**Hand-over note: unmanned warning post for road works**

The customer is a traffic-management contractor that closes motorway lanes. Today someone stands at the head of each closure with a lamp, and last year two of them were nearly hit. They want a tracked robot to stand there instead, driven by radio from behind the barrier. Their own workshop will assemble and repair it. They expect 60 a year.

**What it must do**
- Drive at 0.7 m/s or more over milled asphalt, gravel and soft verge.
- Notice oncoming vehicles at 150 m, show the approach on video, and warn by flashing light and spoken message. The middle of the light must be at least 1.75 m above the road.
- Stand on duty for 8 hours on one charge, with 100 W for equipment.
- Carry 5 kg of their own instruments up top.

**What it must fit**
- Their vans have a rear opening 1,650 mm high and a 20 degree ramp. The robot must climb the ramp and stay put on it without power.
- At most 1,100 mm long, 750 mm wide and 160 kg. It needs points for lashing.

**Safety**
- A 200 N push at 1.65 m above the road, from any side, must not tip it when it stands ready for duty.
- Driving and any powered lifting must stop on a button at the robot, and on loss of radio.
- A hand caught by any powered lifting part must not feel more than 150 N.
- A dead robot must be free to be pushed out of the lane, but must not drive off while it is in that state.

**Surroundings**
Outdoors all year, in rain and in the spray of passing lorries.

**Cost**
They aim at €9,000 a robot for parts and bought units, with any tooling spread over the first year's robots.

# The design

**What the ramp, the turn and the push ask**

I start from a mass budget of 120 kg, but the pieces add up to an estimated 138 kg, and the push asks for 16 kg of ballast. So I size for 154 kg, or 1,511 N. On the ramp gravity pulls 1,511 × sin 20° = 517 N. Each sprocket works at a pitch radius of 77 mm, so it needs 20 N m. Turning on the spot drags 608 mm of ground contact sideways. At a friction of 0.8 and 506 mm between tracks, that takes 0.8 × 1,511 × 608 / (4 × 506) = 363 N a track, or 28 N m.

I take the 200 N push at 1.67 m, a little higher than asked. It sets the mast's stiffness and the length of the ground contact.

**A tall light through a low door**

A fixed post fails at once: a light centred at 1.75 m can't pass a 1.65 m opening. A post that folds at the top of a 0.9 m body would lie about 1 m long. From the middle of a robot 1.1 m long, it would stick out by about half a metre. A single telescopic tube fits, but needs a key against turning, and the key's play shows in the video.

I choose a platform on two guide rods with a 400 mm lift between them. The top of the robot stands at 1,963 mm raised and 1,563 mm lowered.

**Guide rods and a lift that also pulls**

The rods are 25 mm aluminium in four acetal bushes, in guide plates 145 mm apart. The push bends each rod at the upper bush by 200 × 0.764 / 2 = 76 N m, which is 50 MPa. Rods of 20 mm would be 2.4 times as flexible. Steel would add 3.3 kg to the pair. Above the platform a steel tube, 20 mm with a 3 mm wall, carries the canopy. At its lower flange it sees 59 N m, or 99 MPa; S355, which yields at 355 MPa, leaves a margin for the weld there under the push; its fatigue from driving over rough ground has still to be worked out.

The head weighs 115 N. With 49 N of instruments and 40 N of drag, the lift needs about 205 N, and the actuator gives 750 N. A winch that lowers by gravity would be cheaper, but nose down on the ramp in wind I estimate 155 N of drag against 109 N of weight, and the head would hang. So the actuator has a captive nut and pulls as well. Its self-locking screw needs no brake. The board reads its current and reverses it at a pull of 60 N.

**Sprung wheels under a swaying head**

A rigid row of wheels is cheaper. But a 10 mm milled edge under one end of a 608 mm row moves the light by 10 / 608 × 1,930 = 32 mm. I give each of the ten road wheels a trailing arm and a shock absorber. On the middle six the wheel moves 2.1 times as far as the spring, so the load on a wheel is (75 + 3.5 × 60) / 2.1 = 136 N, about a tenth of the weight. Full closing lifts such a wheel by about 22 mm.

Springs cost stability. The front and rear pairs therefore have 260 N/mm instead of 60. With 60 the rear pair would close fully under a push from ahead, and 186 N would tip the robot backward. The front pair also bears the track's pull in reverse. Two stiff ends give back most of the sway over an edge, which I accept because the robot stands still on duty.

**Keeping track pull out of the gearbox**

A motor with its brake is 152 mm long. Two of them end to end would leave 20 mm of the 324 mm inside the hull for two in-line gearboxes. Right-angle gearboxes let the motors lie along the hull, with the battery between them.

Each 500 W motor gives 1.6 × 30 × 0.9 = 43 N m at the sprocket, and I rate the drive at 40 N m and 100 N m peak. At 100 rpm, nine teeth of 54 mm pitch make 0.81 m/s. The spring-applied brake holds 2 × 30 = 60 N m.

At peak the track pulls 1,290 N, 88 mm outside the hull. Hung on the gearbox's output, that would load its small bearings with over 110 N m. So a separate housing carries the shaft in two 6205 bearings, and the outer one sees about 2.4 kN. The sprocket is a toothed nylon plate between two aluminium flanges, driven by nine M6 bolts.

**The hull as a battery drawer**

Standing duty takes 100 W × 8 h = 800 Wh. Lead-acid cells, used to half depth, would weigh about 46 kg and bring the robot to 170 kg even without ballast. A 48 V, 30 Ah lithium iron phosphate pack holds 1,440 Wh in 14 kg. It slides in from behind on two rails and plugs into a floating socket. A plastic tray above it keeps the leads that cross its bay out of its way.

Beside the pack two steel bars, 60 by 30 mm and 560 mm long, are screwed to the floor from below as ballast, 16 kg in all. 22 kg would use up the whole 160 kg. If weighing asks it, the bars can be sawn shorter.

The hull is 2 mm steel between 3 mm sides, with a 6 mm rim for the deck. The deck is 5 mm aluminium on a foam gasket. Four ears on the hull's sides take lashings.

**What looks, speaks and flashes**

Camera, horn, radar and beacon are bought weatherproof or housed. The 24 GHz radar, rated for 200 m, looks through 4 mm of acrylic, about half a wavelength in that material, so that little is reflected. The sheet-metal box around it would block the beam.

**Stopping, and pushing a dead robot**

The stop button cuts the power to contactor, brakes and lift, so that the brakes close, while light and camera stay on. Loss of radio drops the contactor and sets the brakes, and the lift moves only while the handset's stick is held. Two knobs at the rear free the brakes in eight turns each. A switch on each brake opens before the brake lets go, and both lie in series with the contactor's coil.

**Leads that follow the lift**

Three cables climb the tower and pass through a drag chain of 75 mm bend radius to a junction box on the platform. The chain's bow rolls inside a slotted guard behind the tower.

**Sixty a year: sheet, bar and bought units**

The cost aim rules out moulded body shells. A tool of perhaps €30,000 would put €500 on each of the first 60. Body, hull and brackets are laser cut and folded where needed, and body and hull are then welded. This asks for flat blanks, open bends and separate end cheeks. Wheels, flanges and housings are turned from bar, so they are round parts with few cross holes. Track, shock absorbers, gearboxes, actuator and camera are catalogue units.

**Putting it together and getting back in**

Weldments are coated first. Ballast and drives go into the hull, then each track unit is bolted on whole. The track goes on with the sprocket's outer flange off. The deck comes with mast, tower and cabinet already on it; loops in the leads let it stand about 200 mm high while they are plugged in. Four props from the workshop's kit carry it there, since hands work beneath it. They aren't in the model yet: 12 mm steel bars, 200 mm long, each with an M6 stud for the hull's rim and a thread on top that takes a deck screw. The battery and head follow. The bushes' screws are tightened with the rods in place and before the tower goes on, so that the rods line up their own guides.

The cabinet has a locked door, and the tower a screwed hatch. The battery's hatch has six screws. I accept that because the pack is charged in place.

**Verdict on each target**

- Speed: met by calculation, 0.81 m/s against 0.7.
- Rough ground and soft verge: to be tested.
- Detection at 150 m, video, flashing light and spoken warning: to be tested through the fitted window, in bright sun and in traffic noise.
- Height of the light: met, 1.93 m at its middle.
- Eight hours: met by calculation, with 640 Wh left for driving, losses and cold.
- 5 kg up top: met for lifting on the level, about 205 N of the actuator's 750 N, or 225 N with all of it on one side, where it presses the bushes harder; that gusts don't make the board reverse is to be tested. Eight holes in the platform, four on either side of the mast, take M6 screws and nuts to fasten it.
- Van opening: met, 1,563 mm.
- Ramp: met by calculation, 20 N m against 40 N m rated and 60 N m braked; grip on a wet ramp is to be tested.
- Length and width: met, 957 mm over the rear eyes (972 mm with the idlers fully forward) and 656 mm, against 1,100 and 750 mm.
- Mass: not shown yet. An estimated 154 kg with the ballast is over my own budget and only 6 kg under the 160 kg; to be weighed. If it comes out heavier than 160 kg, the bars must be shortened and the push worked out again.
- Lashing: four eyes are there; what a strap may pull on their 3 mm sheet, above all sideways, must be worked out before release.
- Push of 200 N: met by calculation, but still the weakest point. On a rigid base it tips forward at 1,511 × 306 / 1,667 = 277 N. On its springs the next pair of wheels keeps a sixth of the weight, which I estimate costs 24 mm of that lever; the front wheels swing back by 9 mm, and a lean of 3 degrees costs 18 mm. That leaves 306 − 24 − 9 − 18 = 255 mm, or 1,511 × 255 / 1,667 = 231 N, and backward it is about the same. With 60 N/mm at the rear, that pair would close fully and the robot would lean about 5 degrees, which would leave a lever of some 205 mm: 1,511 × 205 / 1,667 = 186 N, a miss. Without the ballast it would tip forward at about 210 N, too little to spare. Sideways it is about 268 N before the springs give. With all the weight on one track, its springs sink by about 4 mm and the other track's open by 7. That is a lean of 11 / 506, or 1.2 degrees, which costs 8 mm of a 296 mm lever and leaves 1,511 × 288 / 1,667 = 261 N. All to be tested.
- Stops: provided for button and radio loss; to be tested.
- Trapped hand: missed so far. Going down, it is 115 + 60 − 40 = 135 N with the bare head. The margin is thin, since it needs at least 25 N of drag, so this is to be tested. With 5 kg added it is 184 N and misses, unless the reversing point is lowered for that load. Even then it leans on drag, so pressure-sensitive edges under platform and horn must reverse the lift at a light touch. Their places above tower and cabinet, their leads through the drag chain and their input on the board have still to be worked out. Going up, under a low roof, the full push would leave 750 − 115 − 40 = 595 N for the hand, so the board also reverses once the push climbs 60 N above what that rise needed at its start. The hand then feels those 60 N and whatever the lift adds before it turns, which is to be tested.
- Pushing it dead: the brakes release and the drives are locked out; the effort is to be tested. With both brakes free nothing holds it on a slope, so a chock or a rope for that has still to be settled.
- Rain and spray: gaskets, seals and drain valves are in place; to be tested.
- Summer and winter: not shown. The heat in the closed cabinet under full sun, and how the pack is charged in frost, are still to be worked out.
- Cost: not costed; parts and bought units must be priced against the €9,000 before release. Folded sheet, turned bar and catalogue units serve it.

The model you see next doesn't yet have the pressure-sensitive edges, and they hold up its release.

design.py (build123d, millimetres) builds the pieces and their assembly, and ends with product, the parts list, where each made piece names the folder of its shop programs. Its other words: bodies: what moves as one, the first standing still; joins: how the copies of a body hold; joints: a tree, each at 0 in the pose drawn; stops: copies that meet at the end of a range; loops: pins that close a linkage; couples: gears, screws, belts and cables; followers: pushed along until they touch; rolls: how it runs on the floor; springs: their two ends; cables: drawn only; order: each copy with the way it comes from, and how far; show: about six seconds of the product at work; along: threaded on before the wire is fixed; carries: the load of its use; yearly: how many are made in a year; spec: the ratings, loads, sizes and flows of such a product; drives: what moves each axis; tools: tool points with their payload. Part 1 of 4:

FILE: design.py
"""Tracked highway warning robot: sprung undercarriage, sheet-metal body, and a lifting mast with horn, camera, radar and beacon."""

import functools
import math

from build123d import *


SIDES = (-1, 1)  # right, left; +x is ahead
CLEAR = {3: 3.4, 4: 4.5, 5: 5.5, 6: 6.6, 8: 9, 10: 11}  # clearance holes
PITCH = {3: 0.5, 4: 0.7, 5: 0.8, 6: 1, 8: 1.25, 10: 1.5}
CLINCH = {4: (5.4, 7.9, 2), 5: (6.4, 8.7, 2), 6: (8.7, 11, 4)}  # self-clinching nuts: hole, body, height
WASHER = (12, 6.4, 1.6)  # ISO 7089 M6: one lies in each hole of a gasket, so that the screw clamps steel and the foam keeps 1.6 of its 2.5
EDGE = 0.5  # lead-in chamfer
SKIN = 1.2  # body sheet, and its bend radius
RUBBER_T, RUBBER_GAP = 1, 0.8  # flat rubber gaskets, free and clamped

# Tracks
TRACK_Y, TRACK_WIDTH, TRACK_T = 253, 150, 17
TRACK_PITCH, TRACK_LINKS, TRACK_CORD = 54, 40, 4  # the cord lies 4 under the inner face
TREAD_DEPTH, TREAD_GAP, TREAD_SKEW = 6, 10, 14
LUG_BASE, LUG_TIP, LUG_HEIGHT, LUG_WIDTH = 24, 10, 16, 24

# Running gear; places are (x, z), and widths are measured from the middle of a track
WHEEL_R, WHEEL_PITCH, REAR_WHEEL_X, ROLLER_R, IDLER_R = 52, 152, -316, 30, 65
WHEEL_HALF, WHEEL_HUB_R, WHEEL_RIM = 43, 22, 3
ROLLER_HUB_R, GROOVE_HALF = 12.5, 14
WHEEL_BEARING = (15, 35, 11)  # 6202-2RS, with C3 play for the press
WHEEL_BORE, WHEEL_RELIEF, WHEEL_PRESS, WHEEL_PLAY = 17, 28, 0.02, 0.2  # the press lasts to 70 deg C, and each bearing is trapped between its shoulder and a collar
AXLE_D, AXLE_TAP, COLLAR_D, COLLAR_L = WHEEL_BEARING[0], 21, 20, 27
ARM_IN, ARM_T, FRAME_IN, PLATE_T = 45, 4, 55, 5
ARM_OUT, FRAME_OUT = ARM_IN + ARM_T, FRAME_IN + PLATE_T
PIVOT_D, PIVOT_PLAY, BUSH_OD, BUSH_L, BUSH_FLANGE = 16, 0.05, 18, 12, (24, 1)
TUBE_D, TUBE_HALF, TUBE_HOLE = 25, 53.5, 25.3
SPACER_D, SLEEVE_D, SLEEVE_BORE = 20, 16, 9
PILOT, PILOT_HOLE, PILOT_SLOT, FRAME_WASHER = (14, 2.4), 14.2, 16.2, (20, 10.5, 2)  # the spacers, and two hull bosses a side, are spigoted into the side plates
SHOCK_L, SHOCK_EYE, SHOCK_WIDTH, SHOCK_BORE = 100, 20, 23.4, 14.1  # between the eyes, under the robot's weight
SHOCK_SEAT, SHOCK_SEAT_D = (14, 83), 34
SHOCK_BUSH = (14, 8.2, 24)  # the bolt clamps it between two sleeves, and the eye turns on it
SHOCK_GAP = SHOCK_BUSH[2] / 2
# Pivot and eye are measured from the wheel's centre. The shock stands "sag" short of open and "bump" short of closed; "coil" is its spring's diameter and wire.
ARM = {"pivot": (105, 104), "eye": (61, 56), "lean": 7.5, "sag": 3.5, "bump": 10, "coil": (32, 5)}
FRONT_ARM = {"pivot": (58, 88), "eye": (28, 73), "lean": 10, "sag": 1.5, "bump": 8.5, "coil": (34, 6.5)}  # stiff: it bears the track's pull in reverse, and a push on the head
REAR_ARM = {**ARM, **{name: FRONT_ARM[name] for name in ("sag", "bump", "coil")}}  # the middle wheels' arm with the front's shock absorber, against a push backward
SPROCKET, IDLER, APPROACH_ROLLER, TOP_ROLLERS_X = (-368, 212), (412, 220), (391, 116), (-198, 113)
# A track unit is located by the pilot of the first boss, in a round hole, and clocked by that of the second, in a slot that takes 1.1 of weld pull each way. The other two bosses are plain.
PILOTED, PLAIN = [(-145, 208), (243, 208)], [(58, 243), (283, 252)]
MOUNTS = PILOTED + PLAIN
WINDOWS, WINDOW = [(-205, 208), (-20, 208), (135, 208)], (56, 22)
IDLER_ARM_SCREWS = [(266, 212), (284, 228), (304, 211), (331, 226)]
IDLER_ARM_X, IDLER_ARM_H, IDLER_ARM_T = (255, 460), 40, 6
IDLER_TRAVEL, IDLER_SLOT, IDLER_AXLE_HALF, IDLER_PLAY = 15, 15.3, 72, 0.25
TENSION_X, TENSION_Y, TENSION_LUG = (357, 440), 65, (19, 24)  # the rear faces of the spring's lug and the nut's lug
TENSION_ROD, TENSION_TIP, TENSION_WASHER, TENSION_COIL = 130, 468, (18, 6.4, 1.6), (18, 2)
IDLER_ARM_IN = FRAME_IN - IDLER_ARM_T

# Sprocket and drive
TEETH, TOOTH_T, ROOT_R, GAP_ROOT, GAP_TIP = 9, LUG_WIDTH + 2, 56, 17, 27.4
ROOT_FILLET, TIP_FILLET, TOOTH_BORE, TOOTH_PLAY, RING_TAP = 6, 2, 44, 0.2, 16
SPROCKET_R = TEETH * TRACK_PITCH / (2 * math.pi) - TRACK_CORD  # the track's inner face lies on the teeth and the flanges' outer rims
GUIDE_RIM_R = 69  # the flanges' inner rims guide the lugs; the rear road wheel stays 8.6 from them with its shock absorber closed
RING_R, FLANGE_HUB_R, FLANGE_CUP, FLANGE_L, FLANGE_WEB, FLANGE_RIM = 45, 52, 76, 41, 6, 8
DRIVE_BEARING, DRIVE_SEAL = (25, 52, 15), (30, 47, 7)  # 6205 and its lip seal
SHAFT_D, SHAFT_PRESS, SHAFT_PLAY, SHAFT_COLLAR, STUB_D, SHAFT_TAP = DRIVE_BEARING[0], 0.01, 0.02, 31, 20, 21
SPROCKET_KEY, STUB_KEY = (8, 7, 32, 4, 3.3), (6, 6, 32, 3.5, 2.8)  # DIN 6885: width, height, length, depth in shaft, in hub
HUB_KEYWAY = (SHAFT_D / 2 + SPROCKET_KEY[4], SPROCKET_KEY[0] + 0.05)  # from the axis, width
HOUSING_D, HOUSING_FLANGE, HOUSING_L, HOUSING_SPIGOT, HOUSING_SEAT, HOUSING_R = 68, (110, 10), 67, (60, 2.5), 58, 44
STUB_L, SHAFT_END, SHAFT_FLOAT = 55, 106.5, 0.2  # inside and outside the hull's outer face, and the bearings' end play
GEARBOX, GEARBOX_L, RATIO = 90, 110, 30
MOTOR_FLANGE, MOTOR_D, MOTOR_L, MOTOR_HOLES, MOTOR_SHAFT, MOTOR_PILOT = (86, 8), 80, 120, 69.6, (14, 28), 58
BRAKE_D, BRAKE_L, BRAKE_PCD, BRAKE_DISC, BRAKE_PLATE, BRAKE_GAP, BRAKE_BORE = 76, 32, 66, 5.5, 4, 0.15, 10
MOTOR_SOCKET, MOTOR_SOCKET_AT = (30, 14, 28), 22  # half sunk in the top of the case, this far from the flange
BRAKE_SOCKET = (20, 10)  # above the axis, length

# Hand release: a knob on the hull's rear wall screws a rod forward, whose nut tips the brake's lever
LEVER_AT, LEVER_REACH, LEVER_T, LEVER_PIN, LEVER_SWING = 18, 52, 3, 5, 10
RELEASE_ROD, RELEASE_TRAVEL, KNOB, KNOB_BUSH = 340, 8, (25, 16), 10
# The lever at rest holds a microswitch on the brake closed. It opens in the knob's first turn, before the brake lets go, and the contactor then can't close
SWITCH, SWITCH_AT, SWITCH_GAP, PLUNGER, PLUNGER_AT, PLUNGER_TRAVEL = (20, 6.4, 10), (20, 46), 1.5, (2.4, 5), 16, 1
SWITCH_Z = LEVER_AT - LEVER_T / 2 - SWITCH_GAP - SWITCH[2]

# Hull and deck
HULL_X, HULL_Y, HULL_Z, HULL_CHIN = (-425, 405), 165, (110, 272.4), 55
HULL_SIDE_T, PAN_T, RIM_T, RIM_W, RIM_LOBE, BOSS_D, BOSS_SPIGOT = 3, 2, 6, 14, 20, 24, 18
STIFFENER, STIFFENER_Z = (48, 12), (114, 270)  # channels behind the piloted bosses, which take the track unit's overhang into pan and rim
DECK_L, DECK_W, DECK_T, DECK_Z, GASKET_T = 888, 336, 5, 285, 2.5
DECK_SCREWS = [(x, side * 154) for side in SIDES for x in (-405, -235, -60, 120, 385)]
DECK_DOWELS, DOWEL = [(-320, -154), (255, 154)], (6, 12)
FLOOR_Z, RIM_Z, DECK_UNDER = HULL_Z[0] + PAN_T, HULL_Z[1] + RIM_T, DECK_Z - DECK_T
DECK_PORTS, PORT = [(-178, 40), (-338, 24), (-22, 45), (275, -45), (275, 45)], (34, 28)  # grommets: hole, bore
TOW_EYES, TOW_EYE = [(HULL_X[0] - 16, 140), (HULL_X[1] - 12, 134)], (22, 22)  # ears of the hull's sides for towing, lifting and lashing: hole, radius
DRAINS, DRAIN = [(-395, 0), (320, 0)], (12, 6)  # hole, bore
BALLAST, BALLAST_AT, BALLAST_PITCH, BALLAST_TAP = (560, 60, 30), (-12, 109), 400, 14  # a bar on each side of the pack; it comes in between hoops and rim
BALLAST_SCREWS = [(BALLAST_AT[0] + a * BALLAST_PITCH / 2, side * BALLAST_AT[1]) for side in SIDES for a in SIDES]
MOTOR_Y, LEVER_X = HULL_Y - HULL_SIDE_T - GEARBOX / 2, SPROCKET[0] + GEARBOX_L + MOTOR_L + LEVER_AT
RELEASES = [(side * MOTOR_Y, SPROCKET[1] + LEVER_REACH) for side in SIDES]  # y, z

# Battery bay: the pack slides in from behind on two rails, between the motors and under two hoops; the hatch's pad presses it against a stop, where it plugs into a socket
BATTERY, BATTERY_Z, BATTERY_PLAY, BATTERY_STEP, BATTERY_NOSE = (600, 134, 120), 126, 1.5, (55, 44), 4
RAIL_SHELF, RAIL_LIP, HOOPS_X, HOOP_W, HOOP_T, STOP = 22, 12, (-32, 148), 14, 4, (80, 58, 24)  # the stop's width, height and foot
DOCK, DOCK_FLANGE, DOCK_REACH, DOCK_Z, DOCK_FLOAT = (44, 18), (70, 22, 5), (20, 16), 150, 2  # the socket's body and flange; it reaches so far into the pack, and out through the stop
DOCK_SCREWS = [(side * 29, 0) for side in SIDES]
PAD, PAD_GAP = (110, 36, 8), 5.6
BAY, BAY_Z = (BATTERY[1] + 4 * BATTERY_PLAY, BATTERY[2] + 2 * BATTERY_PLAY), BATTERY_Z + BATTERY[2] / 2
BAY_HATCH, BAY_HATCH_T, BAY_HATCH_X, SEALING_WASHER = (190, 144), 3, HULL_X[0] - WASHER[2], (12, 6, 1.5)
BAY_SCREWS = [(side * 84, BAY_Z + 54 * k) for side in SIDES for k in (-1, 0, 1)]  # y, z
BATTERY_X = BAY_HATCH_X + PAD_GAP + BATTERY[0] / 2
STOP_X, BAY_TOP = BATTERY_X + BATTERY[0] / 2, BATTERY_Z + BATTERY[2] + BATTERY_PLAY

# Cable tray: it roofs the pack's whole way, on the hoops and on a ledge of the rear wall. Every lead that crosses the bay lies in it, with its slack
DUCT, DUCT_T, DUCT_X, DUCT_NOTCH = (140, 16), 2, (HULL_X[0] + 2 * PAN_T, STOP_X + 5), (16, 10)
LEDGE, LEDGE_TONGUE, LEDGE_SCREW = (8, 120), (28, 18), (HULL_X[0] + PAN_T + 20, 0)  # the gearboxes pass the tongue on their way in
DUCT_UNDER, DUCT_FLOOR, DUCT_SCREW_Y = BAY_TOP + HOOP_T, BAY_TOP + HOOP_T + DUCT_T, 55
HOOP = (BATTERY[1] / 2 + BATTERY_PLAY + PAN_T + HOOP_T, DUCT_UNDER - FLOOR_Z)  # outside: half its width, and its height
DUCT_SCREWS = [(x, side * DUCT_SCREW_Y) for x in HOOPS_X for side in SIDES]
MOTOR_LEAD_X, BRAKE_LEAD_X = (SPROCKET[0] + GEARBOX_L + along for along in (MOTOR_SOCKET_AT, MOTOR_L + BRAKE_L + BRAKE_SOCKET[1] / 2))

# Rear cover and the power parts under it
COVER_X, COVER, COVER_T, PILLAR_H = -232, (280, 220), 2, 55
COVER_GAP, COVER_SEAL_W, COVER_WASHER = 2, 6, (10, 5, 1)  # the pillars stop the cover on its seal
PILLARS = [(COVER_X + a * 126, b * 96) for a in SIDES for b in SIDES]
BUTTON, CHARGER = (-336, -78), (-304, -78)
COVER_Z = DECK_Z + PILLAR_H + COVER_T
EAR, SOCKET = 6, 14  # a bought module's screws stand EAR beyond its ends, and its socket is SOCKET square
POWER_PARTS = {"Motor driver": ((140, 96, 40), (-195, -44)), "Contactor": ((46, 40, 40), (-222, 84)), "Fuse holder": ((60, 24, 40), (-306, 84)),
               "Precharge module": ((36, 40, 40), (-150, 84)), "Return bar": ((56, 20, 30), (-326, -22)), "Charge diode": ((30, 20, 16), (-312, -52))}

# Mast
MAST_X, ROD_Y, ROD_D, ROD_L, ROD_TAP, STROKE = 25, 80, 25, 651, 21, 400  # the rods' buffers stay 6 under the bushes at full stroke
MAST_PLATE, MAST_BASE_T, GUIDE_T, GUIDE_Z, POST, POST_WALL = (160, 216), 6, 5, (750, 895), 20, 1.5
MAST_SCREWS = [(a * 42, b * 82) for a in SIDES for b in SIDES]
BASE_WINDOWS = [((56, 0), (32, 120)), ((-56, -24), (32, 72)), *(((0, side * ROD_Y), (50, 44)) for side in SIDES)]  # place, size
GUIDE_BUSH_D, GUIDE_BUSH_L, GUIDE_FLANGE, GUIDE_PCD, GUIDE_PLAY = 36, 30, (56, 5), 46, 0.2
TIE_T, BUFFER, LUG_T, EYE_GAP = 6, (36, 5), 5, 10.25
ACTUATOR_CLOSED, ACTUATOR_ROD, ACTUATOR_TUBE, ACTUATOR_MOTOR, ACTUATOR_PIN = 505, 20, 33, 38, 8.2
ACTUATOR_NUT, ACTUATOR_SOCKET = (26.8, 14), 70
CLEVIS_BASE, CLEVIS_GAP, CLEVIS_CHEEK, CLEVIS_WIDTH, CLEVIS_PIN, CLEVIS_SCREW = 10, 16, 8, 28, 21, 27
CLEVIS = (CLEVIS_GAP + 2 * CLEVIS_CHEEK, 68, 33)
BASE_Z = DECK_Z + MAST_BASE_T

# Tower and cable guard
TOWER, TOWER_GAP = (220, 240, 630), 2  # its walls stand 1 deep in a foam strip
TOWER_X, TOWER_Z = (MAST_X - TOWER[0] / 2, MAST_X + TOWER[0] / 2), DECK_Z + TOWER[2]
FOOT, FOOT_SCREWS, FOOT_Z = (180, 12, 6), (-80, 0, 80), DECK_Z + 32  # bars on the mast's base, each with three upright tabs that a side wall is screwed to
FOOT_TAB, FOOT_DROP = 20, 28
FOOT_Y = TOWER[1] / 2 - SKIN - 0.2 - FOOT[2]
HATCH, HATCH_Z, HATCH_LAP = (130, 400), 560, 25
HATCH_SCREWS = [(a * (HATCH[0] + HATCH_LAP) / 2, b * HATCH[1] * 0.45) for a in SIDES for b in (-1, 0, 1)]
ROD_WIPER, TUBE_WIPER, WIPER_GRIP, CABLE_PORT = (32, ROD_D), (40, ACTUATOR_TUBE), 0.6, (20, 15)  # hole, bore
HARNESS_PORT, HARNESS_GLAND = (22, 845), (25, 15, 30)  # y, z; thread, bore, flats
GUARD_Y, GUARD_BACK = 100, [(-76, 455), (-84, 520), (-70, 680), (-68, 890)]  # behind the tower, height
GUARD_SLOTS, GUARD_SLOT, GUARD_SLOT_AT, GUARD_SLOT_PITCH, GUARD_SLOT_ANGLE = 11, (32, 9), (-35, 522), 33.5, -55

# Cable chain: it hangs from the platform, turns inside the guard, and rises to a shelf there; its bow stays in the guard with the mast down
CHAIN, CHAIN_ROOM, CHAIN_PITCH, CHAIN_R, CHAIN_LINKS = (28, 20), (20, 14), 20, 75, 20  # the links that are always straight
CHAIN_AT, CHAIN_FLANGE, CHAIN_SCREW = (-116, -63), (52, 8), 20
ANCHOR_AT, ANCHOR_Z, SHELF, BOW_Z = (CHAIN_AT[0], CHAIN_AT[1] + 2 * CHAIN_R), 797, (60, 37, 3), 740

# Cabinet
CABINET_X, CABINET_Y, CABINET_Z, CABINET_BASE = (165, 348), 155, 705, DECK_Z + RUBBER_GAP
DOOR_Z, DOOR_GAP, DOOR_GRIP, OPENING_Y, OPENING_Z = 305, 2, 20.2, 140, (320, 690)
SEAL_T, SEAL_INSET = 3, 3  # the seal lies this far inside both edges of the door's lip
FRAME_X = CABINET_X[1] + SKIN
DOOR_X = (FRAME_X + DOOR_GAP, CABINET_X[1] + DOOR_GRIP)
HINGE_D, HINGE_L, HINGE_PIN, HINGE_PLAY, HINGES_Z, DOOR_SWING = 10, 50, 6, 0.2, (375, 635), 180
HINGE = (DOOR_X[0] - HINGE_D / 2 - 0.2, -CABINET_Y - HINGE_D / 2)
LOCK, LOCK_PLATE, LOCK_D, LOCK_FLAT, LOCK_L, LOCK_CAM = (118, 498), (26, 72), 19, 16, 20, 30
CABINET_SCREWS = [(x, side * 115) for x in (215, 320) for side in SIDES]
STOP_BUTTON, BUTTON_HOLE = (290, 630), 22.3  # x, z on the left wall
ANTENNA, ANTENNA_L, SMA, SMA_PITCH = (200, -85), 95, 6.35, 25.4 / 36  # the receiver's whip; its foot is an SMA bulkhead jack, 1/4-36 UNS
PUCK_AT, PUCK, PUCK_PAD, PUCK_BUSH, AERIAL_STUD = (240, 100), (80, 14), 1.2, 12, 12  # the router's own aerial, 190 from the whip; its lead's SMA plug, 9.2 across, passes hole and nut
PANEL, PANEL_T, PANEL_Z, MOUNT_H = (260, 340), 4, 505, 15
PANEL_MOUNTS = [(a * 115, b * 155) for a in SIDES for b in SIDES]
PANEL_X = CABINET_X[0] + SKIN + MOUNT_H + PANEL_T
PANEL_PARTS = {"Converter 24 V": ((74, 74, 32), (-56, -112)), "Converter 12 V": ((74, 74, 32), (56, -112)), "Router": ((96, 66, 28), (-62, -25)),
               "Amplifier": ((90, 60, 32), (62, -25)), "Receiver": ((40, 56, 22), (92, 90))}
BOARD, BOARD_AT, BOARD_T, BOARD_LIFT = (150, 100), (-32, 85), 1.6, 10
BOARD_PLUGS = {"24 V": (-52, -38), "Contactor": (-36, -38), "Right brake": (-21, -38), "Driver": (-4, -38), "Left brake": (14, -38), "Lift": (32, -38), "Head": (54, -38),
               "Router": (-48, 38), "Amplifier": (4, 38), "Stop": (28, 38), "Receiver": (50, 38)}
BOARD_HOLES = [*((a * (BOARD[0] / 2 - 5), b * (BOARD[1] / 2 - 5)) for a in SIDES for b in SIDES), *((0, b * BOARD[1] / 4) for b in SIDES)]

# Head
DISC_D, DISC_T, DISC_Z = 460, 6, 1360
CANOPY_D, CANOPY_T, CANOPY_X, CANOPY_Z = 225, 6, 54, 1664
HEAD_POST_D, HEAD_POST_X, POST_FLANGE, POST_FLANGE_PCD = 20, 0, (56, 5), 42
HEAD_POST_WALL = 3
CHAIN_BUSH = (26, 22, DISC_T, 30)  # where the cables come up through the platform: hole, bore, length, flange
JUNCTION, JUNCTION_AT, HORN_PORT = (90, 70, 40), (-110, 25), (176, 0)
CLIP, CLIP_AT = (10, 4), (34, -54)  # holds the horn's lead
TERMINAL, TERMINAL_AT = (24, 36, 14), (-48, 30)  # in the radar's housing
HORN_X, HORN_Z, HORN_PIVOT, HORN_HALF = 160, 1262, 58, 60  # its tail passes the tower with a finger's room, 25
HORN_SEAM, HORN_SOCKET = (205, 74), 50  # the rolled bead between body and bell: along, radius
HORN_BELL = [(0, 30), (5, 38), (30, 40), (34, 45), (42, 50), (92, 55), (152, 61), (194, 69), (220, 81), (239, 95), (254, 111), (264, 124)]  # along, radius
CAMERA_X, CAMERA_DROP, CAMERA_BALL, CAMERA_D, CAMERA_PCD, CAMERA_SLOT = 92, 155, 62, 140, 44, 35
RADAR_X, RADAR, RADAR_Z, VISOR = 30, (160, 130, 100), 1738, 40
RADAR_UNIT, RADAR_UNIT_X, RADAR_FOOT, RADAR_WINDOW = (30, 100, 76), 60, 10, (104, 78)
RADOME, RADOME_T = (120, 92), 4  # half a wave thick at 24 GHz
TRAY, TRAY_RIM, TRAY_OPENING = (RADAR[1] - 4 * SKIN, RADAR[2] - SKIN - RUBBER_GAP), 2, (124, 106)  # width and height under the hood
RADAR_INLET, RADAR_GLAND, HOOD_WASHER = (-62, -40), (12, 6.2, 15), (8, 4, 1)
LID_SCREWS = [(a * (RADAR[0] / 2 - 9), b * 45) for a in SIDES for b in SIDES]
BEACON_X, BEACON_D, BEACON_BASE, BEACON_LENS, BEACON_PCD = 18, 70, 52, 72, 50
BEACON_THREAD, BEACON_RIBS = (BEACON_D - 4, 8), (8, 16, 24, 32, 40)
BRACKET_T, BRACKET_R, BRACKET_L, BRACKET_END, BRACKET_SCREW, STAND_HALF = 3, 4, 50, 14, 22, 42
DISC_TOP, CANOPY_TOP, RADAR_TOP, TILT_Z = DISC_Z + DISC_T, CANOPY_Z + CANOPY_T, RADAR_Z + RADAR[2], CANOPY_Z - CAMERA_DROP
STAND_H, ROD_Z, TOP_PIN_Z = (RADAR_Z - CANOPY_TOP) / 2, DISC_Z - ROD_L, DISC_Z - CLEVIS_PIN
LOW_PIN_Z = TOP_PIN_Z - STROKE - ACTUATOR_CLOSED

UP = (Align.CENTER, Align.CENTER, Align.MIN)
DOWN = (Align.CENTER, Align.CENTER, Align.MAX)


# Geometry that the pieces share

def polar(centre, radius, degrees):
    return centre[0] + radius * math.cos(math.radians(degrees)), centre[1] + radius * math.sin(math.radians(degrees))


def ring(radius, count, start=0, centre=(0, 0)):
    return [polar(centre, radius, start + 360 * k / count) for k in range(count)]


def bearing_of(a, b):
    return math.degrees(math.atan2(b[1] - a[1], b[0] - a[0]))


def tangents(circles):
    """The outward normal of each straight of a band that runs anticlockwise round circles (x, y, r); a negative r is a hollow."""
    return [bearing_of(a, b) - math.degrees(math.acos((a[2] - b[2]) / math.dist(a[:2], b[:2]))) for a, b in zip(circles, circles[1:] + circles[:1])]


def wrapped(circles):
    """The face inside that band."""
    normals = tangents(circles)
    with BuildSketch() as sketch:
        with BuildLine():
            for k, circle in enumerate(circles):
                ahead, r = circles[(k + 1) % len(circles)], circle[2]
                turn = (normals[k] - normals[k - 1]) % 360 - (360 if r < 0 else 0)
                ThreePointArc(*(polar(circle, r, normals[k - 1] + turn * f) for f in (0, 0.5, 1)))
                Line(polar(circle, r, normals[k]), polar(ahead, ahead[2], normals[k]))
        make_face()
    return sketch.sketch


def strip(points, t, radius):
    """The section of folded sheet: its outer line runs through points, and the metal lies on the left."""
    ways = [bearing_of(a, b) for a, b in zip(points, points[1:])]
    turns = [(b - a + 180) % 360 - 180 for a, b in zip(ways, ways[1:])]
    inner = [polar(points[0], t, ways[0] + 90), *(polar(p, t / math.cos(math.radians(turn / 2)), way + 90 + turn / 2) for p, way, turn in zip(points[1:], ways, turns)), polar(points[-1], t, ways[-1] + 90)]
    with BuildSketch() as sketch:
        with BuildLine():
            Polyline(*points, *reversed(inner), close=True)
        make_face()
        for outside, inside, turn in zip(points[1:], inner[1:], turns):
            for corner, r in ((inside, radius), (outside, radius + t)) if turn > 0 else ((outside, radius), (inside, radius + t)):
                fillet(sketch.vertices().sort_by_distance((*corner, 0))[0], r)
    return sketch.sketch


def section(profile):
    """A turned piece's half section (r, z), ready to revolve about z."""
    with BuildSketch(Plane.XZ) as sketch:
        with BuildLine():
            Polyline(*profile, close=True)
        make_face()
    return sketch.sketch


def circles_at(points, d):
    with BuildSketch() as sketch:
        with Locations(*points):
            Circle(d / 2)
    return sketch.sketch


def cut_holes(points, d):
    """Inside a sketch: round holes."""
    add(circles_at(points, d), mode=Mode.SUBTRACT)


def sleeve_profile(outside, bore, length):
    r, b = outside / 2, bore / 2
    return [(b, 0), (r - EDGE, 0), (r, EDGE), (r, length - EDGE), (r - EDGE, length), (b, length)]


def ears(size, at):
    return [(at[0] + side * (size[0] / 2 + EAR), at[1]) for side in SIDES]


def station(k):
    """Wheel, pivot, and the shock's lower and upper eye of one swing arm, and the angles at which the shock is open and closed."""
    arm, wheel = {0: REAR_ARM, 4: FRONT_ARM}.get(k, ARM), (REAR_WHEEL_X + k * WHEEL_PITCH, TRACK_T + WHEEL_R)
    pivot, eye = ((wheel[0] + arm[name][0], wheel[1] + arm[name][1]) for name in ("pivot", "eye"))
    top, stroke = polar(eye, SHOCK_L, 90 + arm["lean"]), [-arm["sag"], arm["bump"]]
    a, b = math.dist(pivot, eye), math.dist(pivot, top)
    opening = lambda closed_by: math.degrees(math.acos((a * a + b * b - (SHOCK_L - closed_by) ** 2) / (2 * a * b)))
    return {"wheel": wheel, "pivot": pivot, "eye": eye, "top": top, "lean": arm["lean"], "stroke": stroke, "swing": [round(opening(0) - opening(end), 2) for end in stroke]}


STATIONS = [station(k) for k in range(5)]
TRACK_PATH = [(*SPROCKET, SPROCKET_R), (*STATIONS[0]["wheel"], WHEEL_R), (*STATIONS[4]["wheel"], WHEEL_R), (*APPROACH_ROLLER, ROLLER_R), (*IDLER, IDLER_R)]
TOP_RUN = tangents(TRACK_PATH)[-1]  # the normal of the top run; the first lug meets the sprocket here
ROLLERS = [*((x, SPROCKET[1] + (SPROCKET_R - ROLLER_R - (x - SPROCKET[0]) * math.cos(math.radians(TOP_RUN))) / math.sin(math.radians(TOP_RUN))) for x in TOP_ROLLERS_X), APPROACH_ROLLER]


def on_track(links):
    """The point of the track's inner face so many pitches on from the first lug, and the outward normal there."""
    normals, left = tangents(TRACK_PATH), links * TRACK_PITCH
    for k, circle in enumerate(TRACK_PATH):
        ahead = TRACK_PATH[(k + 1) % len(TRACK_PATH)]
        arc = math.radians((normals[k] - normals[k - 1]) % 360) * (circle[2] + TRACK_CORD)
        if left <= arc:
            normal = normals[k - 1] + math.degrees(left / (circle[2] + TRACK_CORD))
            return polar(circle, circle[2], normal), normal
        start = polar(circle, circle[2], normals[k])
        straight = math.dist(start, polar(ahead, ahead[2], normals[k]))
        if left - arc <= straight:
            return polar(start, left - arc, normals[k] + 90), normals[k]
        left -= arc + straight


# Hull

def hull_line():
    (rear, front), (low, high) = HULL_X, HULL_Z
    return [(rear, high), (rear, low), (front - HULL_CHIN, low), (front, low + HULL_CHIN), (front, high)]


def bay():
    """The battery's opening in the rear wall, in y and z."""
    with BuildSketch() as opening:
        with Locations((0, BAY_Z)):
            RectangleRounded(*BAY, 4)
    return opening.sketch


def make_hull_pan():
    with BuildPart() as pan:
        with BuildSketch(Plane.XZ):
            add(strip(hull_line(), PAN_T, PAN_T))
        extrude(amount=HULL_Y - HULL_SIDE_T, both=True)
        with BuildSketch(Plane.YZ.offset(HULL_X[0])):
            add(bay())
            add(circles_at(BAY_SCREWS + RELEASES, CLINCH[6][0]))
        extrude(amount=PAN_T, mode=Mode.SUBTRACT)
        with BuildSketch(Plane.XY.offset(HULL_Z[0])):
            add(circles_at(DRAINS, DRAIN[0]))
            add(circles_at(BALLAST_SCREWS, CLEAR[6]))
        extrude(amount=PAN_T, mode=Mode.SUBTRACT)
    return pan.part


def make_hull_side():
    with BuildPart() as side:
        with BuildSketch() as outline:
            with BuildLine():
                Polyline(*hull_line(), close=True)
            make_face()
            fillet(outline.vertices().filter_by_position(Axis.Y, 0, HULL_Z[1] - 1), 2 * PAN_T)
            for (x, z), inward in zip(TOW_EYES, (1, -1)):
                with Locations((x + inward * TOW_EYE[1], z)):
                    SlotCenterToCenter(2 * TOW_EYE[1], 2 * TOW_EYE[1])
            cut_holes(TOW_EYES, TOW_EYE[0])
            cut_holes(MOUNTS, BOSS_SPIGOT + 0.3)
            cut_holes([SPROCKET], HOUSING_SPIGOT[0] + 0.3)
            cut_holes(ring(HOUSING_R, 4, 45, SPROCKET), CLEAR[8])
        extrude(amount=HULL_SIDE_T)
    return side.part


def make_hull_stiffener():
    """The origin is the boss, on the hull's outer face."""
    (width, depth), (low, high) = STIFFENER, (z - PILOTED[0][1] for z in STIFFENER_Z)
    with BuildPart() as channel:
        with BuildSketch(Plane.XY.offset(low)):
            add(strip([(width / 2, 0), (width / 2, depth), (-width / 2, depth), (-width / 2, 0)], PAN_T, PAN_T))
        extrude(amount=high - low)
        Cylinder(BOSS_D / 2 + 0.15, 4 * depth, rotation=(90, 0, 0), mode=Mode.SUBTRACT)
    return channel.part


def rim_outline(hole, dowel):
    with BuildSketch() as outline:
        with Locations((sum(HULL_X) / 2, 0)):
            RectangleRounded(HULL_X[1] - HULL_X[0], 2 * HULL_Y, 1)
            RectangleRounded(HULL_X[1] - HULL_X[0] - 2 * RIM_W, 2 * (HULL_Y - RIM_W), 2, mode=Mode.SUBTRACT)
        add(circles_at(DECK_SCREWS + DECK_DOWELS, RIM_LOBE))
        cut_holes(DECK_SCREWS, hole)
        cut_holes(DECK_DOWELS, dowel)
    return outline.sketch


def make_hull_rim():
    with BuildPart() as rim:
        extrude(rim_outline(6, DOWEL[0]), amount=RIM_T)
    return rim.part


def make_deck_gasket():
    with BuildPart() as gasket:
        extrude(rim_outline(WASHER[0] + 0.4, DOWEL[0] + 1), amount=GASKET_T)
    return gasket.part


BOSS_L = TRACK_Y - FRAME_OUT - HULL_Y
BOSS_BODY = [(5, -HULL_SIDE_T), (BOSS_SPIGOT / 2 - EDGE, -HULL_SIDE_T), (BOSS_SPIGOT / 2, EDGE - HULL_SIDE_T), (BOSS_SPIGOT / 2, 0), (BOSS_D / 2, 0), (BOSS_D / 2, BOSS_L - EDGE), (BOSS_D / 2 - EDGE, BOSS_L)]
BOSS_PILOT = [(PILOT[0] / 2, BOSS_L), (PILOT[0] / 2, BOSS_L + PILOT[1] - EDGE), (PILOT[0] / 2 - EDGE, BOSS_L + PILOT[1])]


def tapped_boss(outside):
    with BuildPart() as boss:
        revolve(section([*outside, (5, outside[-1][1])]), Axis.Z)
    return boss.part


def make_hull_boss():
    return tapped_boss(BOSS_BODY + BOSS_PILOT)


def make_plain_boss():
    return tapped_boss(BOSS_BODY)


def make_battery_stop():
    width, height, foot = STOP
    with BuildPart() as stop:
        with BuildSketch(Plane.XZ):
            add(strip([(0, height), (0, 0), (foot, 0)], PAN_T, PAN_T))
        extrude(amount=width / 2, both=True)
        with BuildSketch(Plane.YZ):
            with Locations((0, DOCK_Z - FLOOR_Z)):
                RectangleRounded(*(size + EDGE for size in DOCK), 3)
                add(circles_at(DOCK_SCREWS, CLEAR[4]))
        extrude(amount=PAN_T, mode=Mode.SUBTRACT)
    return stop.part


def make_ballast_bar():
    """The origin is the middle of its underside."""
    with BuildPart() as bar:
        Box(*BALLAST, align=UP)
        with BuildPart(mode=Mode.PRIVATE) as bore:
            revolve(section([*tapped_end(6, BALLAST_TAP), (0, 0)]), Axis.Z)
        with Locations(*[(side * BALLAST_PITCH / 2, 0) for side in SIDES]):
            add(bore.part, mode=Mode.SUBTRACT)
    return bar.part


def make_battery_rail():
    """The origin is the middle of the pack's underside."""
    lip, drop = BATTERY[1] / 2 + BATTERY_PLAY, BATTERY_Z - FLOOR_Z
    with BuildPart() as rail:
        with BuildSketch(Plane.YZ):
            add(strip([(lip, RAIL_LIP), (lip, 0), (lip - RAIL_SHELF, 0), (lip - RAIL_SHELF, -drop)], PAN_T, PAN_T))
        extrude(amount=BATTERY[0] / 2, both=True)
    return rail.part


def make_battery_hoop():
    """It stands on the floor, astride the rails; the origin is the middle of its top."""
    half, height = HOOP
    with BuildPart() as hoop:
        with BuildSketch(Plane.YZ):
            add(strip([(half, -height), (half, 0), (-half, 0), (-half, -height)], HOOP_T, HOOP_T))
        extrude(amount=HOOP_W / 2, both=True)
        extrude(circles_at([(0, side * DUCT_SCREW_Y) for side in SIDES], 4), amount=-HOOP_T, mode=Mode.SUBTRACT)
    return hoop.part


def make_tray_ledge():
    with BuildPart() as ledge:
        with BuildSketch() as outline:
            with Locations((HULL_X[0] + PAN_T, 0)):
                Rectangle(*LEDGE, align=(Align.MIN, Align.CENTER))
                Rectangle(*LEDGE_TONGUE, align=(Align.MIN, Align.CENTER))
            fillet(outline.vertices().filter_by(lambda v: v.X > HULL_X[0] + PAN_T + 1), 3)
            cut_holes([LEDGE_SCREW], 4)
        extrude(amount=HOOP_T)
    return ledge.part


def make_cable_tray():
    """The motors' and brakes' leads leave by notches, straight into their sockets."""
    half, height = DUCT[0] / 2, DUCT[1]
    with BuildPart() as duct:
        with BuildSketch(Plane.YZ.offset(DUCT_X[0])):
            add(strip([(-half, height), (-half, 0), (half, 0), (half, height)], DUCT_T, DUCT_T))
        extrude(amount=DUCT_X[1] - DUCT_X[0], dir=(1, 0, 0))
        with BuildSketch(Plane.XZ):
            with Locations((MOTOR_LEAD_X, height), (BRAKE_LEAD_X, height)):
                RectangleRounded(DUCT_NOTCH[0], 2 * DUCT_NOTCH[1], 4)
        extrude(amount=half, both=True, mode=Mode.SUBTRACT)
        extrude(circles_at([*DUCT_SCREWS, LEDGE_SCREW], CLEAR[5]), amount=DUCT_T, mode=Mode.SUBTRACT)  # wide, for the plastic's growth with heat
    return duct.part


def make_battery_pad():
    with BuildPart() as pad:
        with BuildSketch():
            RectangleRounded(*PAD[:2], 5)
        extrude(amount=PAD[2])
    return pad.part


def bay_hatch_outline(hole):
    with BuildSketch() as outline:
        with Locations((0, BAY_Z)):
            RectangleRounded(*BAY_HATCH, 10)
        cut_holes(BAY_SCREWS, hole)
    return outline.sketch


def make_battery_hatch():
    with BuildPart() as plate:
        extrude(bay_hatch_outline(CLEAR[6]), amount=BAY_HATCH_T)
    return plate.part


def make_bay_gasket():
    with BuildPart() as gasket:
        with BuildSketch():
            add(bay_hatch_outline(WASHER[0] + 0.4))
            add(bay(), mode=Mode.SUBTRACT)
        extrude(amount=GASKET_T)
    return gasket.part


POWER_SCREWS = [p for size, at in POWER_PARTS.values() for p in ears(size, at)]


def make_deck():
    with BuildPart() as deck:
        with BuildSketch():
            RectangleRounded(DECK_L, DECK_W, 4)
            cut_holes(DECK_SCREWS + CABINET_SCREWS + [(MAST_X + x, y) for x, y in MAST_SCREWS], CLEAR[6])
            cut_holes(DECK_DOWELS, DOWEL[0] + 0.3)
            cut_holes(DECK_PORTS, PORT[0])
            cut_holes(PILLARS, 5)
            cut_holes(POWER_SCREWS, 4)
        extrude(amount=DECK_T)
    return deck.part


# Running gear

def make_side_plate():
    pivots, tops = [s["pivot"] for s in STATIONS], [s["top"] for s in STATIONS]
    lower = [c for p in pivots[:3] for c in ((*p, 17), (p[0] + WHEEL_PITCH / 2, p[1] - 154, -150))]
    nose = [(*pivots[3], 17), (312, 146, -22), (*pivots[4], 16), (*APPROACH_ROLLER, 17), (395, 205, -44), (*IDLER_ARM_SCREWS[3], 15)]
    upper = [(*MOUNTS[3], 15), (200, 322, -80), (*ROLLERS[1], 17), (-80, 442, -200), (*ROLLERS[0], 17), (*tops[0], 15)]
    with BuildPart() as plate:
        with BuildSketch():
            add(wrapped(lower + nose + upper))
            cut_holes(pivots + tops, 8.4)
            cut_holes(IDLER_ARM_SCREWS, CLEAR[6])
            cut_holes([PILOTED[0], *PLAIN], PILOT_HOLE)
            with Locations(PILOTED[1]):
                SlotOverall(PILOT_SLOT, PILOT_HOLE, mode=Mode.SUBTRACT)
            cut_holes(ROLLERS, 10.5)
            with Locations(*WINDOWS):
                SlotOverall(*WINDOW, mode=Mode.SUBTRACT)
        extrude(amount=PLATE_T)
    return plate.part


def arm_plate(arm):
    """The origin is the wheel's centre."""
    knee = [(*arm["eye"], 12)] if arm is FRONT_ARM else []
    with BuildPart() as plate:
        with BuildSketch():
            add(wrapped([(0, 0, 15), (*arm["pivot"], 19), *knee]))
            cut_holes([(0, 0)], 10.5)
            cut_holes([arm["eye"]], 8.4)
            cut_holes([arm["pivot"]], TUBE_HOLE)
        extrude(amount=ARM_T)
    return plate.part


def make_arm_plate():
    return arm_plate(ARM)


def make_front_arm_plate():
    return arm_plate(FRONT_ARM)


def sleeve(outside, bore, length):
    with BuildPart() as tube:
        revolve(section(sleeve_profile(outside, bore, length)), Axis.Z)
    return tube.part


SLEEVES = {  # outside, bore, length
    "arm_tube": (TUBE_D, BUSH_OD, 2 * TUBE_HALF),
    "pivot_sleeve": (PIVOT_D - PIVOT_PLAY, SLEEVE_BORE, 2 * FRAME_IN),
    "upper_shock_sleeve": (SLEEVE_D, SLEEVE_BORE, FRAME_IN - SHOCK_GAP),
    "lower_shock_sleeve": (SLEEVE_D, SLEEVE_BORE, ARM_IN - SHOCK_GAP),
    "axle_collar": (COLLAR_D, AXLE_D + 0.2, COLLAR_L - WHEEL_PLAY),
    "seal_sleeve": (DRIVE_SEAL[0], SHAFT_D + 0.1, TRACK_Y - TOOTH_T / 2 - FLANGE_WEB - HULL_Y - HOUSING_SEAT)}


def make_arm_tube():
    return sleeve(*SLEEVES["arm_tube"])


def make_pivot_sleeve():
    return sleeve(*SLEEVES["pivot_sleeve"])


SPACER_BORE = CLEAR[10]
SPACER_END = [(PILOT[0] / 2 - EDGE, FRAME_IN + PILOT[1]), (PILOT[0] / 2, FRAME_IN + PILOT[1] - EDGE), (PILOT[0] / 2, FRAME_IN), (SPACER_D / 2, FRAME_IN)]


def make_frame_spacer():
    top = [(SPACER_BORE / 2, FRAME_IN + PILOT[1]), *SPACER_END]
    with BuildPart() as spacer:
        revolve(section(top + [(r, -z) for r, z in reversed(top)]), Axis.Z)
    return spacer.part


def make_upper_shock_sleeve():
    return sleeve(*SLEEVES["upper_shock_sleeve"])


def make_lower_shock_sleeve():
    return sleeve(*SLEEVES["lower_shock_sleeve"])


def make_axle_collar():
    return sleeve(*SLEEVES["axle_collar"])


def make_seal_sleeve():
    return sleeve(*SLEEVES["seal_sleeve"])


def tapped_end(m, depth):
    """A blind tapped hole's half section (r, depth), from its point to its mouth: thread, three pitches of core hole, and the drill's point."""
    core, drilled = (m - PITCH[m]) / 2, depth + 3 * PITCH[m]
    return [(0, drilled + core * math.tan(math.radians(20))), (core, drilled), (core, depth), (m / 2, depth), (m / 2, 0)]


def axle(half, tapped=True):
    end = tapped_end(10, AXLE_TAP) if tapped else [(0, 0)]
    top = [*((r, half - z) for r, z in end), (AXLE_D / 2 - EDGE, half), (AXLE_D / 2, half - EDGE)]
    with BuildPart() as pin:
        revolve(section(top + [(r, -z) for r, z in reversed(top)]), Axis.Z)
    return pin.part


def make_wheel_axle():
    return axle(ARM_IN)


def make_roller_axle():
    return axle(FRAME_IN)


def make_idler_axle():
    with BuildPart() as pin:
        add(axle(IDLER_AXLE_HALF, tapped=False))
        with Locations(*[Location((0, 0, side * TENSION_Y), (0, 90, 0)) for side in SIDES]):
            Cylinder(3, AXLE_D + 2, mode=Mode.SUBTRACT)  # M6 for the tension screws
    return pin.part


TWIN_WHEELS = {  # radius, hub radius, half width, the bearing's outer face
    "road_wheel": (WHEEL_R, WHEEL_HUB_R, WHEEL_HALF, ARM_IN - COLLAR_L),
    "roller": (ROLLER_R, ROLLER_HUB_R, WHEEL_HALF, FRAME_IN - COLLAR_L),
    "idler": (IDLER_R, WHEEL_HUB_R, WHEEL_HALF, IDLER_ARM_IN - IDLER_PLAY - COLLAR_L)}


def wheel_bore(radius, hub, half, face):
    """A twin wheel's dish, bearing seat and relief (r, z), from the rim inward."""
    seat, floor, dish = (WHEEL_BEARING[1] - WHEEL_PRESS) / 2, face - WHEEL_BEARING[2], radius - WHEEL_RIM
    return [(dish + EDGE, half), (dish, half - EDGE), (dish, face + 2), (dish - 2, face), (seat + EDGE, face), (seat, face - EDGE), (seat, floor), (WHEEL_RELIEF / 2, floor), (WHEEL_RELIEF / 2, floor - 1), (WHEEL_BORE / 2, floor - 1)]


def twin_wheel(radius, hub, half, face):
    top = [*reversed(wheel_bore(radius, hub, half, face)), (radius - 1.5, half), (radius, half - 1.5), (radius, GROOVE_HALF), (hub, GROOVE_HALF)]
    with BuildPart() as wheel:
        revolve(section(top + [(r, -z) for r, z in reversed(top)]), Axis.Z)
    return wheel.part


def make_road_wheel():
    return twin_wheel(*TWIN_WHEELS["road_wheel"])


def make_roller():
    return twin_wheel(*TWIN_WHEELS["roller"])


def make_idler():
    return twin_wheel(*TWIN_WHEELS["idler"])


def make_idler_arm():
    with BuildPart() as arm:
        with BuildSketch():
            with Locations((sum(IDLER_ARM_X) / 2, IDLER[1])):
                RectangleRounded(IDLER_ARM_X[1] - IDLER_ARM_X[0], IDLER_ARM_H, 6)
            with Locations(IDLER):
                SlotOverall(2 * IDLER_TRAVEL + AXLE_D, IDLER_SLOT, mode=Mode.SUBTRACT)
            cut_holes([STATIONS[4]["top"]], SLEEVE_D + 1)
            cut_holes(IDLER_ARM_SCREWS, 6)
        extrude(amount=IDLER_ARM_T)
    return arm.part


def make_tension_lug():
    """The origin is the screw's hole; the edge at -x stands on the idler arm."""
    with BuildPart() as lug:
        with BuildSketch() as outline:
            with Locations((FRAME_IN - TENSION_Y, 0)):
                Rectangle(*TENSION_LUG, align=(Align.MIN, Align.CENTER))
            fillet(outline.vertices().group_by(Axis.X)[-1], 6)
            cut_holes([(0, 0)], CLEAR[6])
        extrude(amount=IDLER_ARM_T)
    return lug.part


# Sprocket and its shaft

def keyed_bore():
    with BuildSketch() as bore:
        Circle(SHAFT_D / 2)
        Rectangle(*HUB_KEYWAY, align=(Align.MIN, Align.CENTER))
    return bore.sketch


def teeth_outline():
    with BuildSketch() as outline:
        Circle(SPROCKET_R)
        with PolarLocations(0, TEETH):
            Polygon((ROOT_R, -GAP_ROOT / 2), (SPROCKET_R, -GAP_TIP / 2), (SPROCKET_R + 1, 0), (SPROCKET_R, GAP_TIP / 2), (ROOT_R, GAP_ROOT / 2), align=None, mode=Mode.SUBTRACT)
        fillet(outline.vertices().filter_by(lambda v: math.hypot(v.X, v.Y) < SPROCKET_R - 1), ROOT_FILLET)
        fillet(outline.vertices().filter_by(lambda v: math.hypot(v.X, v.Y) > SPROCKET_R - 1), TIP_FILLET)
    return outline.sketch


RING_HOLES = ring(RING_R, TEETH, 180 / TEETH)


def make_sprocket_plate():
    """Its teeth are 2 wider than the lugs. It sits on the flanges' spigots, and the nine bolts drive it."""
    with BuildPart() as plate:
        with BuildSketch():
            add(teeth_outline())
            cut_holes(RING_HOLES, CLEAR[6])
            cut_holes([(0, 0)], TOOTH_BORE)
        extrude(amount=TOOTH_T / 2, both=True)
    return plate.part


# A flange has z = 0 on the toothed plate. Its inner rim guides the lugs, the track lies on its outer rim, and the two spigots meet under the shaft's bolt.
SPIGOT_R = (TOOTH_BORE - TOOTH_PLAY) / 2
FLANGE_OUTSIDE = [(SPIGOT_R - EDGE, -TOOTH_T / 2), (SPIGOT_R, EDGE - TOOTH_T / 2), (SPIGOT_R, 0), (GUIDE_RIM_R - 4, 0), (GUIDE_RIM_R, 3), (GUIDE_RIM_R, FLANGE_WEB), (FLANGE_HUB_R, FLANGE_WEB),
                  (FLANGE_HUB_R, FLANGE_L - FLANGE_RIM), (SPROCKET_R, FLANGE_L - FLANGE_RIM), (SPROCKET_R, FLANGE_L - 1), (SPROCKET_R - 1, FLANGE_L)]
FLANGE_INSIDE = [(FLANGE_CUP / 2 + EDGE, FLANGE_L), (FLANGE_CUP / 2, FLANGE_L - EDGE), (FLANGE_CUP / 2, FLANGE_WEB), (SHAFT_D / 2 + EDGE, FLANGE_WEB), (SHAFT_D / 2, FLANGE_WEB - EDGE), (SHAFT_D / 2, -TOOTH_T / 2)]


def keyed_flange():
    with BuildPart() as flange:
        revolve(section(FLANGE_OUTSIDE + FLANGE_INSIDE), Axis.Z)
        extrude(keyed_bore(), amount=TOOTH_T / 2, both=True, mode=Mode.SUBTRACT)
    return flange.part


def make_sprocket_flange():
    with BuildPart() as flange:
        add(keyed_flange())
        extrude(circles_at(RING_HOLES, CLEAR[6]), amount=FLANGE_L, mode=Mode.SUBTRACT)
    return flange.part


def make_inner_flange():
    with BuildPart() as flange:
        add(keyed_flange())
        with BuildPart(mode=Mode.PRIVATE) as bore:
            revolve(section([*tapped_end(6, RING_TAP), (0, 0)]), Axis.Z)
        with Locations(*RING_HOLES):
            add(bore.part, mode=Mode.SUBTRACT)
    return flange.part


# Housing and shaft have z = 0 on the hull's outer face, where the housing's flange is set with sealant
HOUSING_OUTSIDE = [(HOUSING_SPIGOT[0] / 2 - EDGE, -HOUSING_SPIGOT[1]), (HOUSING_SPIGOT[0] / 2, EDGE - HOUSING_SPIGOT[1]), (HOUSING_SPIGOT[0] / 2, 0), (HOUSING_FLANGE[0] / 2 - EDGE, 0), (HOUSING_FLANGE[0] / 2, EDGE),
                   (HOUSING_FLANGE[0] / 2, HOUSING_FLANGE[1] - EDGE), (HOUSING_FLANGE[0] / 2 - EDGE, HOUSING_FLANGE[1]), (HOUSING_D / 2, HOUSING_FLANGE[1]), (HOUSING_D / 2, HOUSING_L - 1), (HOUSING_D / 2 - 1, HOUSING_L)]
HOUSING_INSIDE = [(DRIVE_SEAL[1] / 2 + EDGE, HOUSING_L), (DRIVE_SEAL[1] / 2, HOUSING_L - EDGE), (DRIVE_SEAL[1] / 2, HOUSING_SEAT + SHAFT_FLOAT), (DRIVE_BEARING[1] / 2, HOUSING_SEAT + SHAFT_FLOAT),
                  (DRIVE_BEARING[1] / 2, EDGE - HOUSING_SPIGOT[1]), (DRIVE_BEARING[1] / 2 + EDGE, -HOUSING_SPIGOT[1])]


def make_bearing_housing():
    with BuildPart() as housing:
        revolve(section(HOUSING_OUTSIDE + HOUSING_INSIDE), Axis.Z)
        extrude(circles_at(ring(HOUSING_R, 4, 45), CLEAR[8]), amount=HOUSING_FLANGE[1], mode=Mode.SUBTRACT)
    return housing.part


SHAFT_STEPS = [(STUB_D - SHAFT_PLAY, -STUB_L, -2), (SHAFT_D + SHAFT_PRESS, -2, DRIVE_BEARING[2]), (SHAFT_COLLAR, DRIVE_BEARING[2], HOUSING_SEAT - DRIVE_BEARING[2]),
               (SHAFT_D + SHAFT_PRESS, HOUSING_SEAT - DRIVE_BEARING[2], HOUSING_SEAT), (SHAFT_D - SHAFT_PLAY, HOUSING_SEAT, SHAFT_END)]  # diameter, from, to
KEYWAYS = [(STUB_KEY, STUB_D, 24 - STUB_L), (SPROCKET_KEY, SHAFT_D, TRACK_Y - HULL_Y)]  # key, shaft, middle


def make_drive_shaft():
    steps = [(d / 2, z) for d, low, high in SHAFT_STEPS for z in (low, high)]
    with BuildPart() as shaft:
        revolve(section([(0, -STUB_L), *steps, *((r, SHAFT_END - z) for r, z in reversed(tapped_end(10, SHAFT_TAP)))]), Axis.Z)
        ends = shaft.faces().filter_by(Plane.XY).sort_by(Axis.Z)
        chamfer([*ends[0].outer_wire().edges(), *ends[-1].outer_wire().edges()], 1)
        for (width, _, length, depth, _), d, middle in KEYWAYS:
            with BuildSketch(Plane.YZ.offset(d / 2 - depth)):
                with Locations((0, middle)):
                    SlotOverall(length, width, rotation=90)
            extrude(amount=depth, mode=Mode.SUBTRACT)
    return shaft.part

# Mast; its plates have their origin on the mast's axis

POSTS = [(a * (MAST_PLATE[0] - POST) / 2, b * (MAST_PLATE[1] - POST) / 2) for a in SIDES for b in SIDES]
RODS = [(0, side * ROD_Y) for side in SIDES]
BUSH_SCREWS = [p for rod in RODS for p in ring(GUIDE_PCD / 2, 4, 45, rod)]


def make_mast_base():
    with BuildPart() as base:
        with BuildSketch():
            RectangleRounded(MAST_PLATE[0] + 8, 2 * FOOT_Y, 4)
            cut_holes(MAST_SCREWS, 6)
            cut_holes([(DECK_PORTS[2][0] - MAST_X, DECK_PORTS[2][1])], PORT[0] + 8)
            for at, size in BASE_WINDOWS:
                with Locations(at):
                    RectangleRounded(*size, 10, mode=Mode.SUBTRACT)
        extrude(amount=MAST_BASE_T)
    return base.part


def make_mast_post():
    with BuildPart() as post:
        with BuildSketch():
            Rectangle(POST, POST)
            Rectangle(POST - 2 * POST_WALL, POST - 2 * POST_WALL, mode=Mode.SUBTRACT)
        extrude(amount=GUIDE_Z[1] - BASE_Z)
    return post.part


def make_guide_plate():
    with BuildPart() as plate:
        with BuildSketch():
            Rectangle(*MAST_PLATE)
            with Locations(*POSTS):
                Rectangle(POST + 0.4, POST + 0.4, mode=Mode.SUBTRACT)
            with Locations((-MAST_PLATE[0] / 4, 0)):  # the actuator comes in from behind
                RectangleRounded(MAST_PLATE[0] + 16, 76, 15, mode=Mode.SUBTRACT)
            cut_holes(RODS, GUIDE_BUSH_D + 0.5)
            cut_holes(BUSH_SCREWS, 5)
        extrude(amount=GUIDE_T)
    return plate.part


def make_actuator_lug():
    """The origin is the pin."""
    drop = LOW_PIN_Z - BASE_Z
    with BuildPart() as lug:
        with BuildSketch():
            add(wrapped([(0, 0, 11), (-28, 2 - drop, 2), (28, 2 - drop, 2)]))
            cut_holes([(0, 0)], 8.4)
        extrude(amount=LUG_T)
    return lug.part


GUIDE_BUSH_OUTSIDE = [(GUIDE_BUSH_D / 2 - 1, -GUIDE_BUSH_L), (GUIDE_BUSH_D / 2, 1 - GUIDE_BUSH_L), (GUIDE_BUSH_D / 2, 0), (GUIDE_FLANGE[0] / 2, 0), (GUIDE_FLANGE[0] / 2, GUIDE_FLANGE[1] - EDGE), (GUIDE_FLANGE[0] / 2 - EDGE, GUIDE_FLANGE[1])]
GUIDE_BUSH_INSIDE = [((ROD_D + GUIDE_PLAY) / 2 + EDGE, GUIDE_FLANGE[1]), ((ROD_D + GUIDE_PLAY) / 2, GUIDE_FLANGE[1] - EDGE), ((ROD_D + GUIDE_PLAY) / 2, -GUIDE_BUSH_L)]


def make_guide_bush():
    with BuildPart() as bush:
        revolve(section(GUIDE_BUSH_OUTSIDE + GUIDE_BUSH_INSIDE), Axis.Z)
        extrude(circles_at(ring(GUIDE_PCD / 2, 4, 45), CLEAR[5]), amount=GUIDE_FLANGE[1], mode=Mode.SUBTRACT)
    return bush.part


def make_guide_rod():
    end = tapped_end(10, ROD_TAP)
    with BuildPart() as rod:
        revolve(section([*end, (ROD_D / 2, 0), (ROD_D / 2, ROD_L), *((r, ROD_L - z) for r, z in reversed(end))]), Axis.Z)
    return rod.part


def make_tie_plate():
    with BuildPart() as plate:
        with BuildSketch():
            add(wrapped([(*RODS[0], 18), (44, -38, 12), (44, 38, 12), (*RODS[1], 18), (22, 24, -14), (22, -24, -14)]))
            cut_holes(RODS, CLEAR[10])
        extrude(amount=TIE_T)
    return plate.part


def make_rod_buffer():
    with BuildPart() as buffer:
        with BuildSketch():
            Circle(BUFFER[0] / 2)
            Circle(0.97 * ROD_D / 2, mode=Mode.SUBTRACT)  # stretched over the rod
        extrude(amount=BUFFER[1])
    return buffer.part


def make_rod_clevis():
    """It stands on the face that is screwed to the platform."""
    length, width, height = CLEVIS
    with BuildPart() as clevis:
        Box(length, width, CLEVIS_BASE, align=UP)
        with Locations(*[(side * (CLEVIS_GAP + CLEVIS_CHEEK) / 2, 0, 0) for side in SIDES]):
            Box(CLEVIS_CHEEK, CLEVIS_WIDTH, height, align=UP)
        with Locations(Location((0, 0, CLEVIS_PIN), (0, 90, 0))):
            Cylinder(ACTUATOR_PIN / 2, width, mode=Mode.SUBTRACT)
        extrude(circles_at([(0, side * CLEVIS_SCREW) for side in SIDES], 6), amount=CLEVIS_BASE, mode=Mode.SUBTRACT)
    return clevis.part


# Tower and cable guard; the walls have their origin on the deck, on the mast's axis

def tower_walls(points, side):
    """Two walls, with the holes for the foot on that side."""
    with BuildPart() as walls:
        with BuildSketch(Plane.XY.offset(TOWER_GAP)):
            add(strip(points, SKIN, SKIN))
        extrude(amount=TOWER[2] - TOWER_GAP - SKIN, dir=(0, 0, 1))
        with BuildSketch(Plane.XZ.offset(-side * TOWER[1] / 2)):
            add(circles_at([(x, FOOT_Z - DECK_Z) for x in FOOT_SCREWS], CLEAR[6]))
        extrude(amount=SKIN, both=True, mode=Mode.SUBTRACT)
    return walls.part


def make_tower_shell():
    """The right and front walls."""
    x, y = TOWER[0] / 2, TOWER[1] / 2
    return tower_walls([(SKIN - x, -y), (x, -y), (x, y - SKIN)], -1)


def make_tower_back():
    """The left wall with its service opening, and the rear wall."""
    x, y = TOWER[0] / 2, TOWER[1] / 2
    with BuildPart() as back:
        add(tower_walls([(x, y), (-x, y), (-x, -y)], 1))
        with BuildSketch(Plane((0, y, HATCH_Z - DECK_Z), x_dir=(1, 0, 0), z_dir=(0, -1, 0))):
            RectangleRounded(*HATCH, 12)
            add(circles_at(HATCH_SCREWS, CLINCH[4][0]))
        extrude(amount=SKIN, mode=Mode.SUBTRACT)
        with BuildSketch(Plane.YZ.offset(-x)):
            add(circles_at([(HARNESS_PORT[0], HARNESS_PORT[1] - DECK_Z)], HARNESS_GLAND[0] + 0.3))
        extrude(amount=SKIN, mode=Mode.SUBTRACT)
    return back.part


def make_tower_roof():
    with BuildPart() as roof:
        with BuildSketch() as outline:
            Rectangle(*TOWER[:2])
            fillet(outline.vertices().filter_by(lambda v: v.X * v.Y < 0), 2 * SKIN)
            cut_holes(RODS, ROD_WIPER[0])
            cut_holes([(0, 0)], TUBE_WIPER[0])
        extrude(amount=SKIN)
    return roof.part
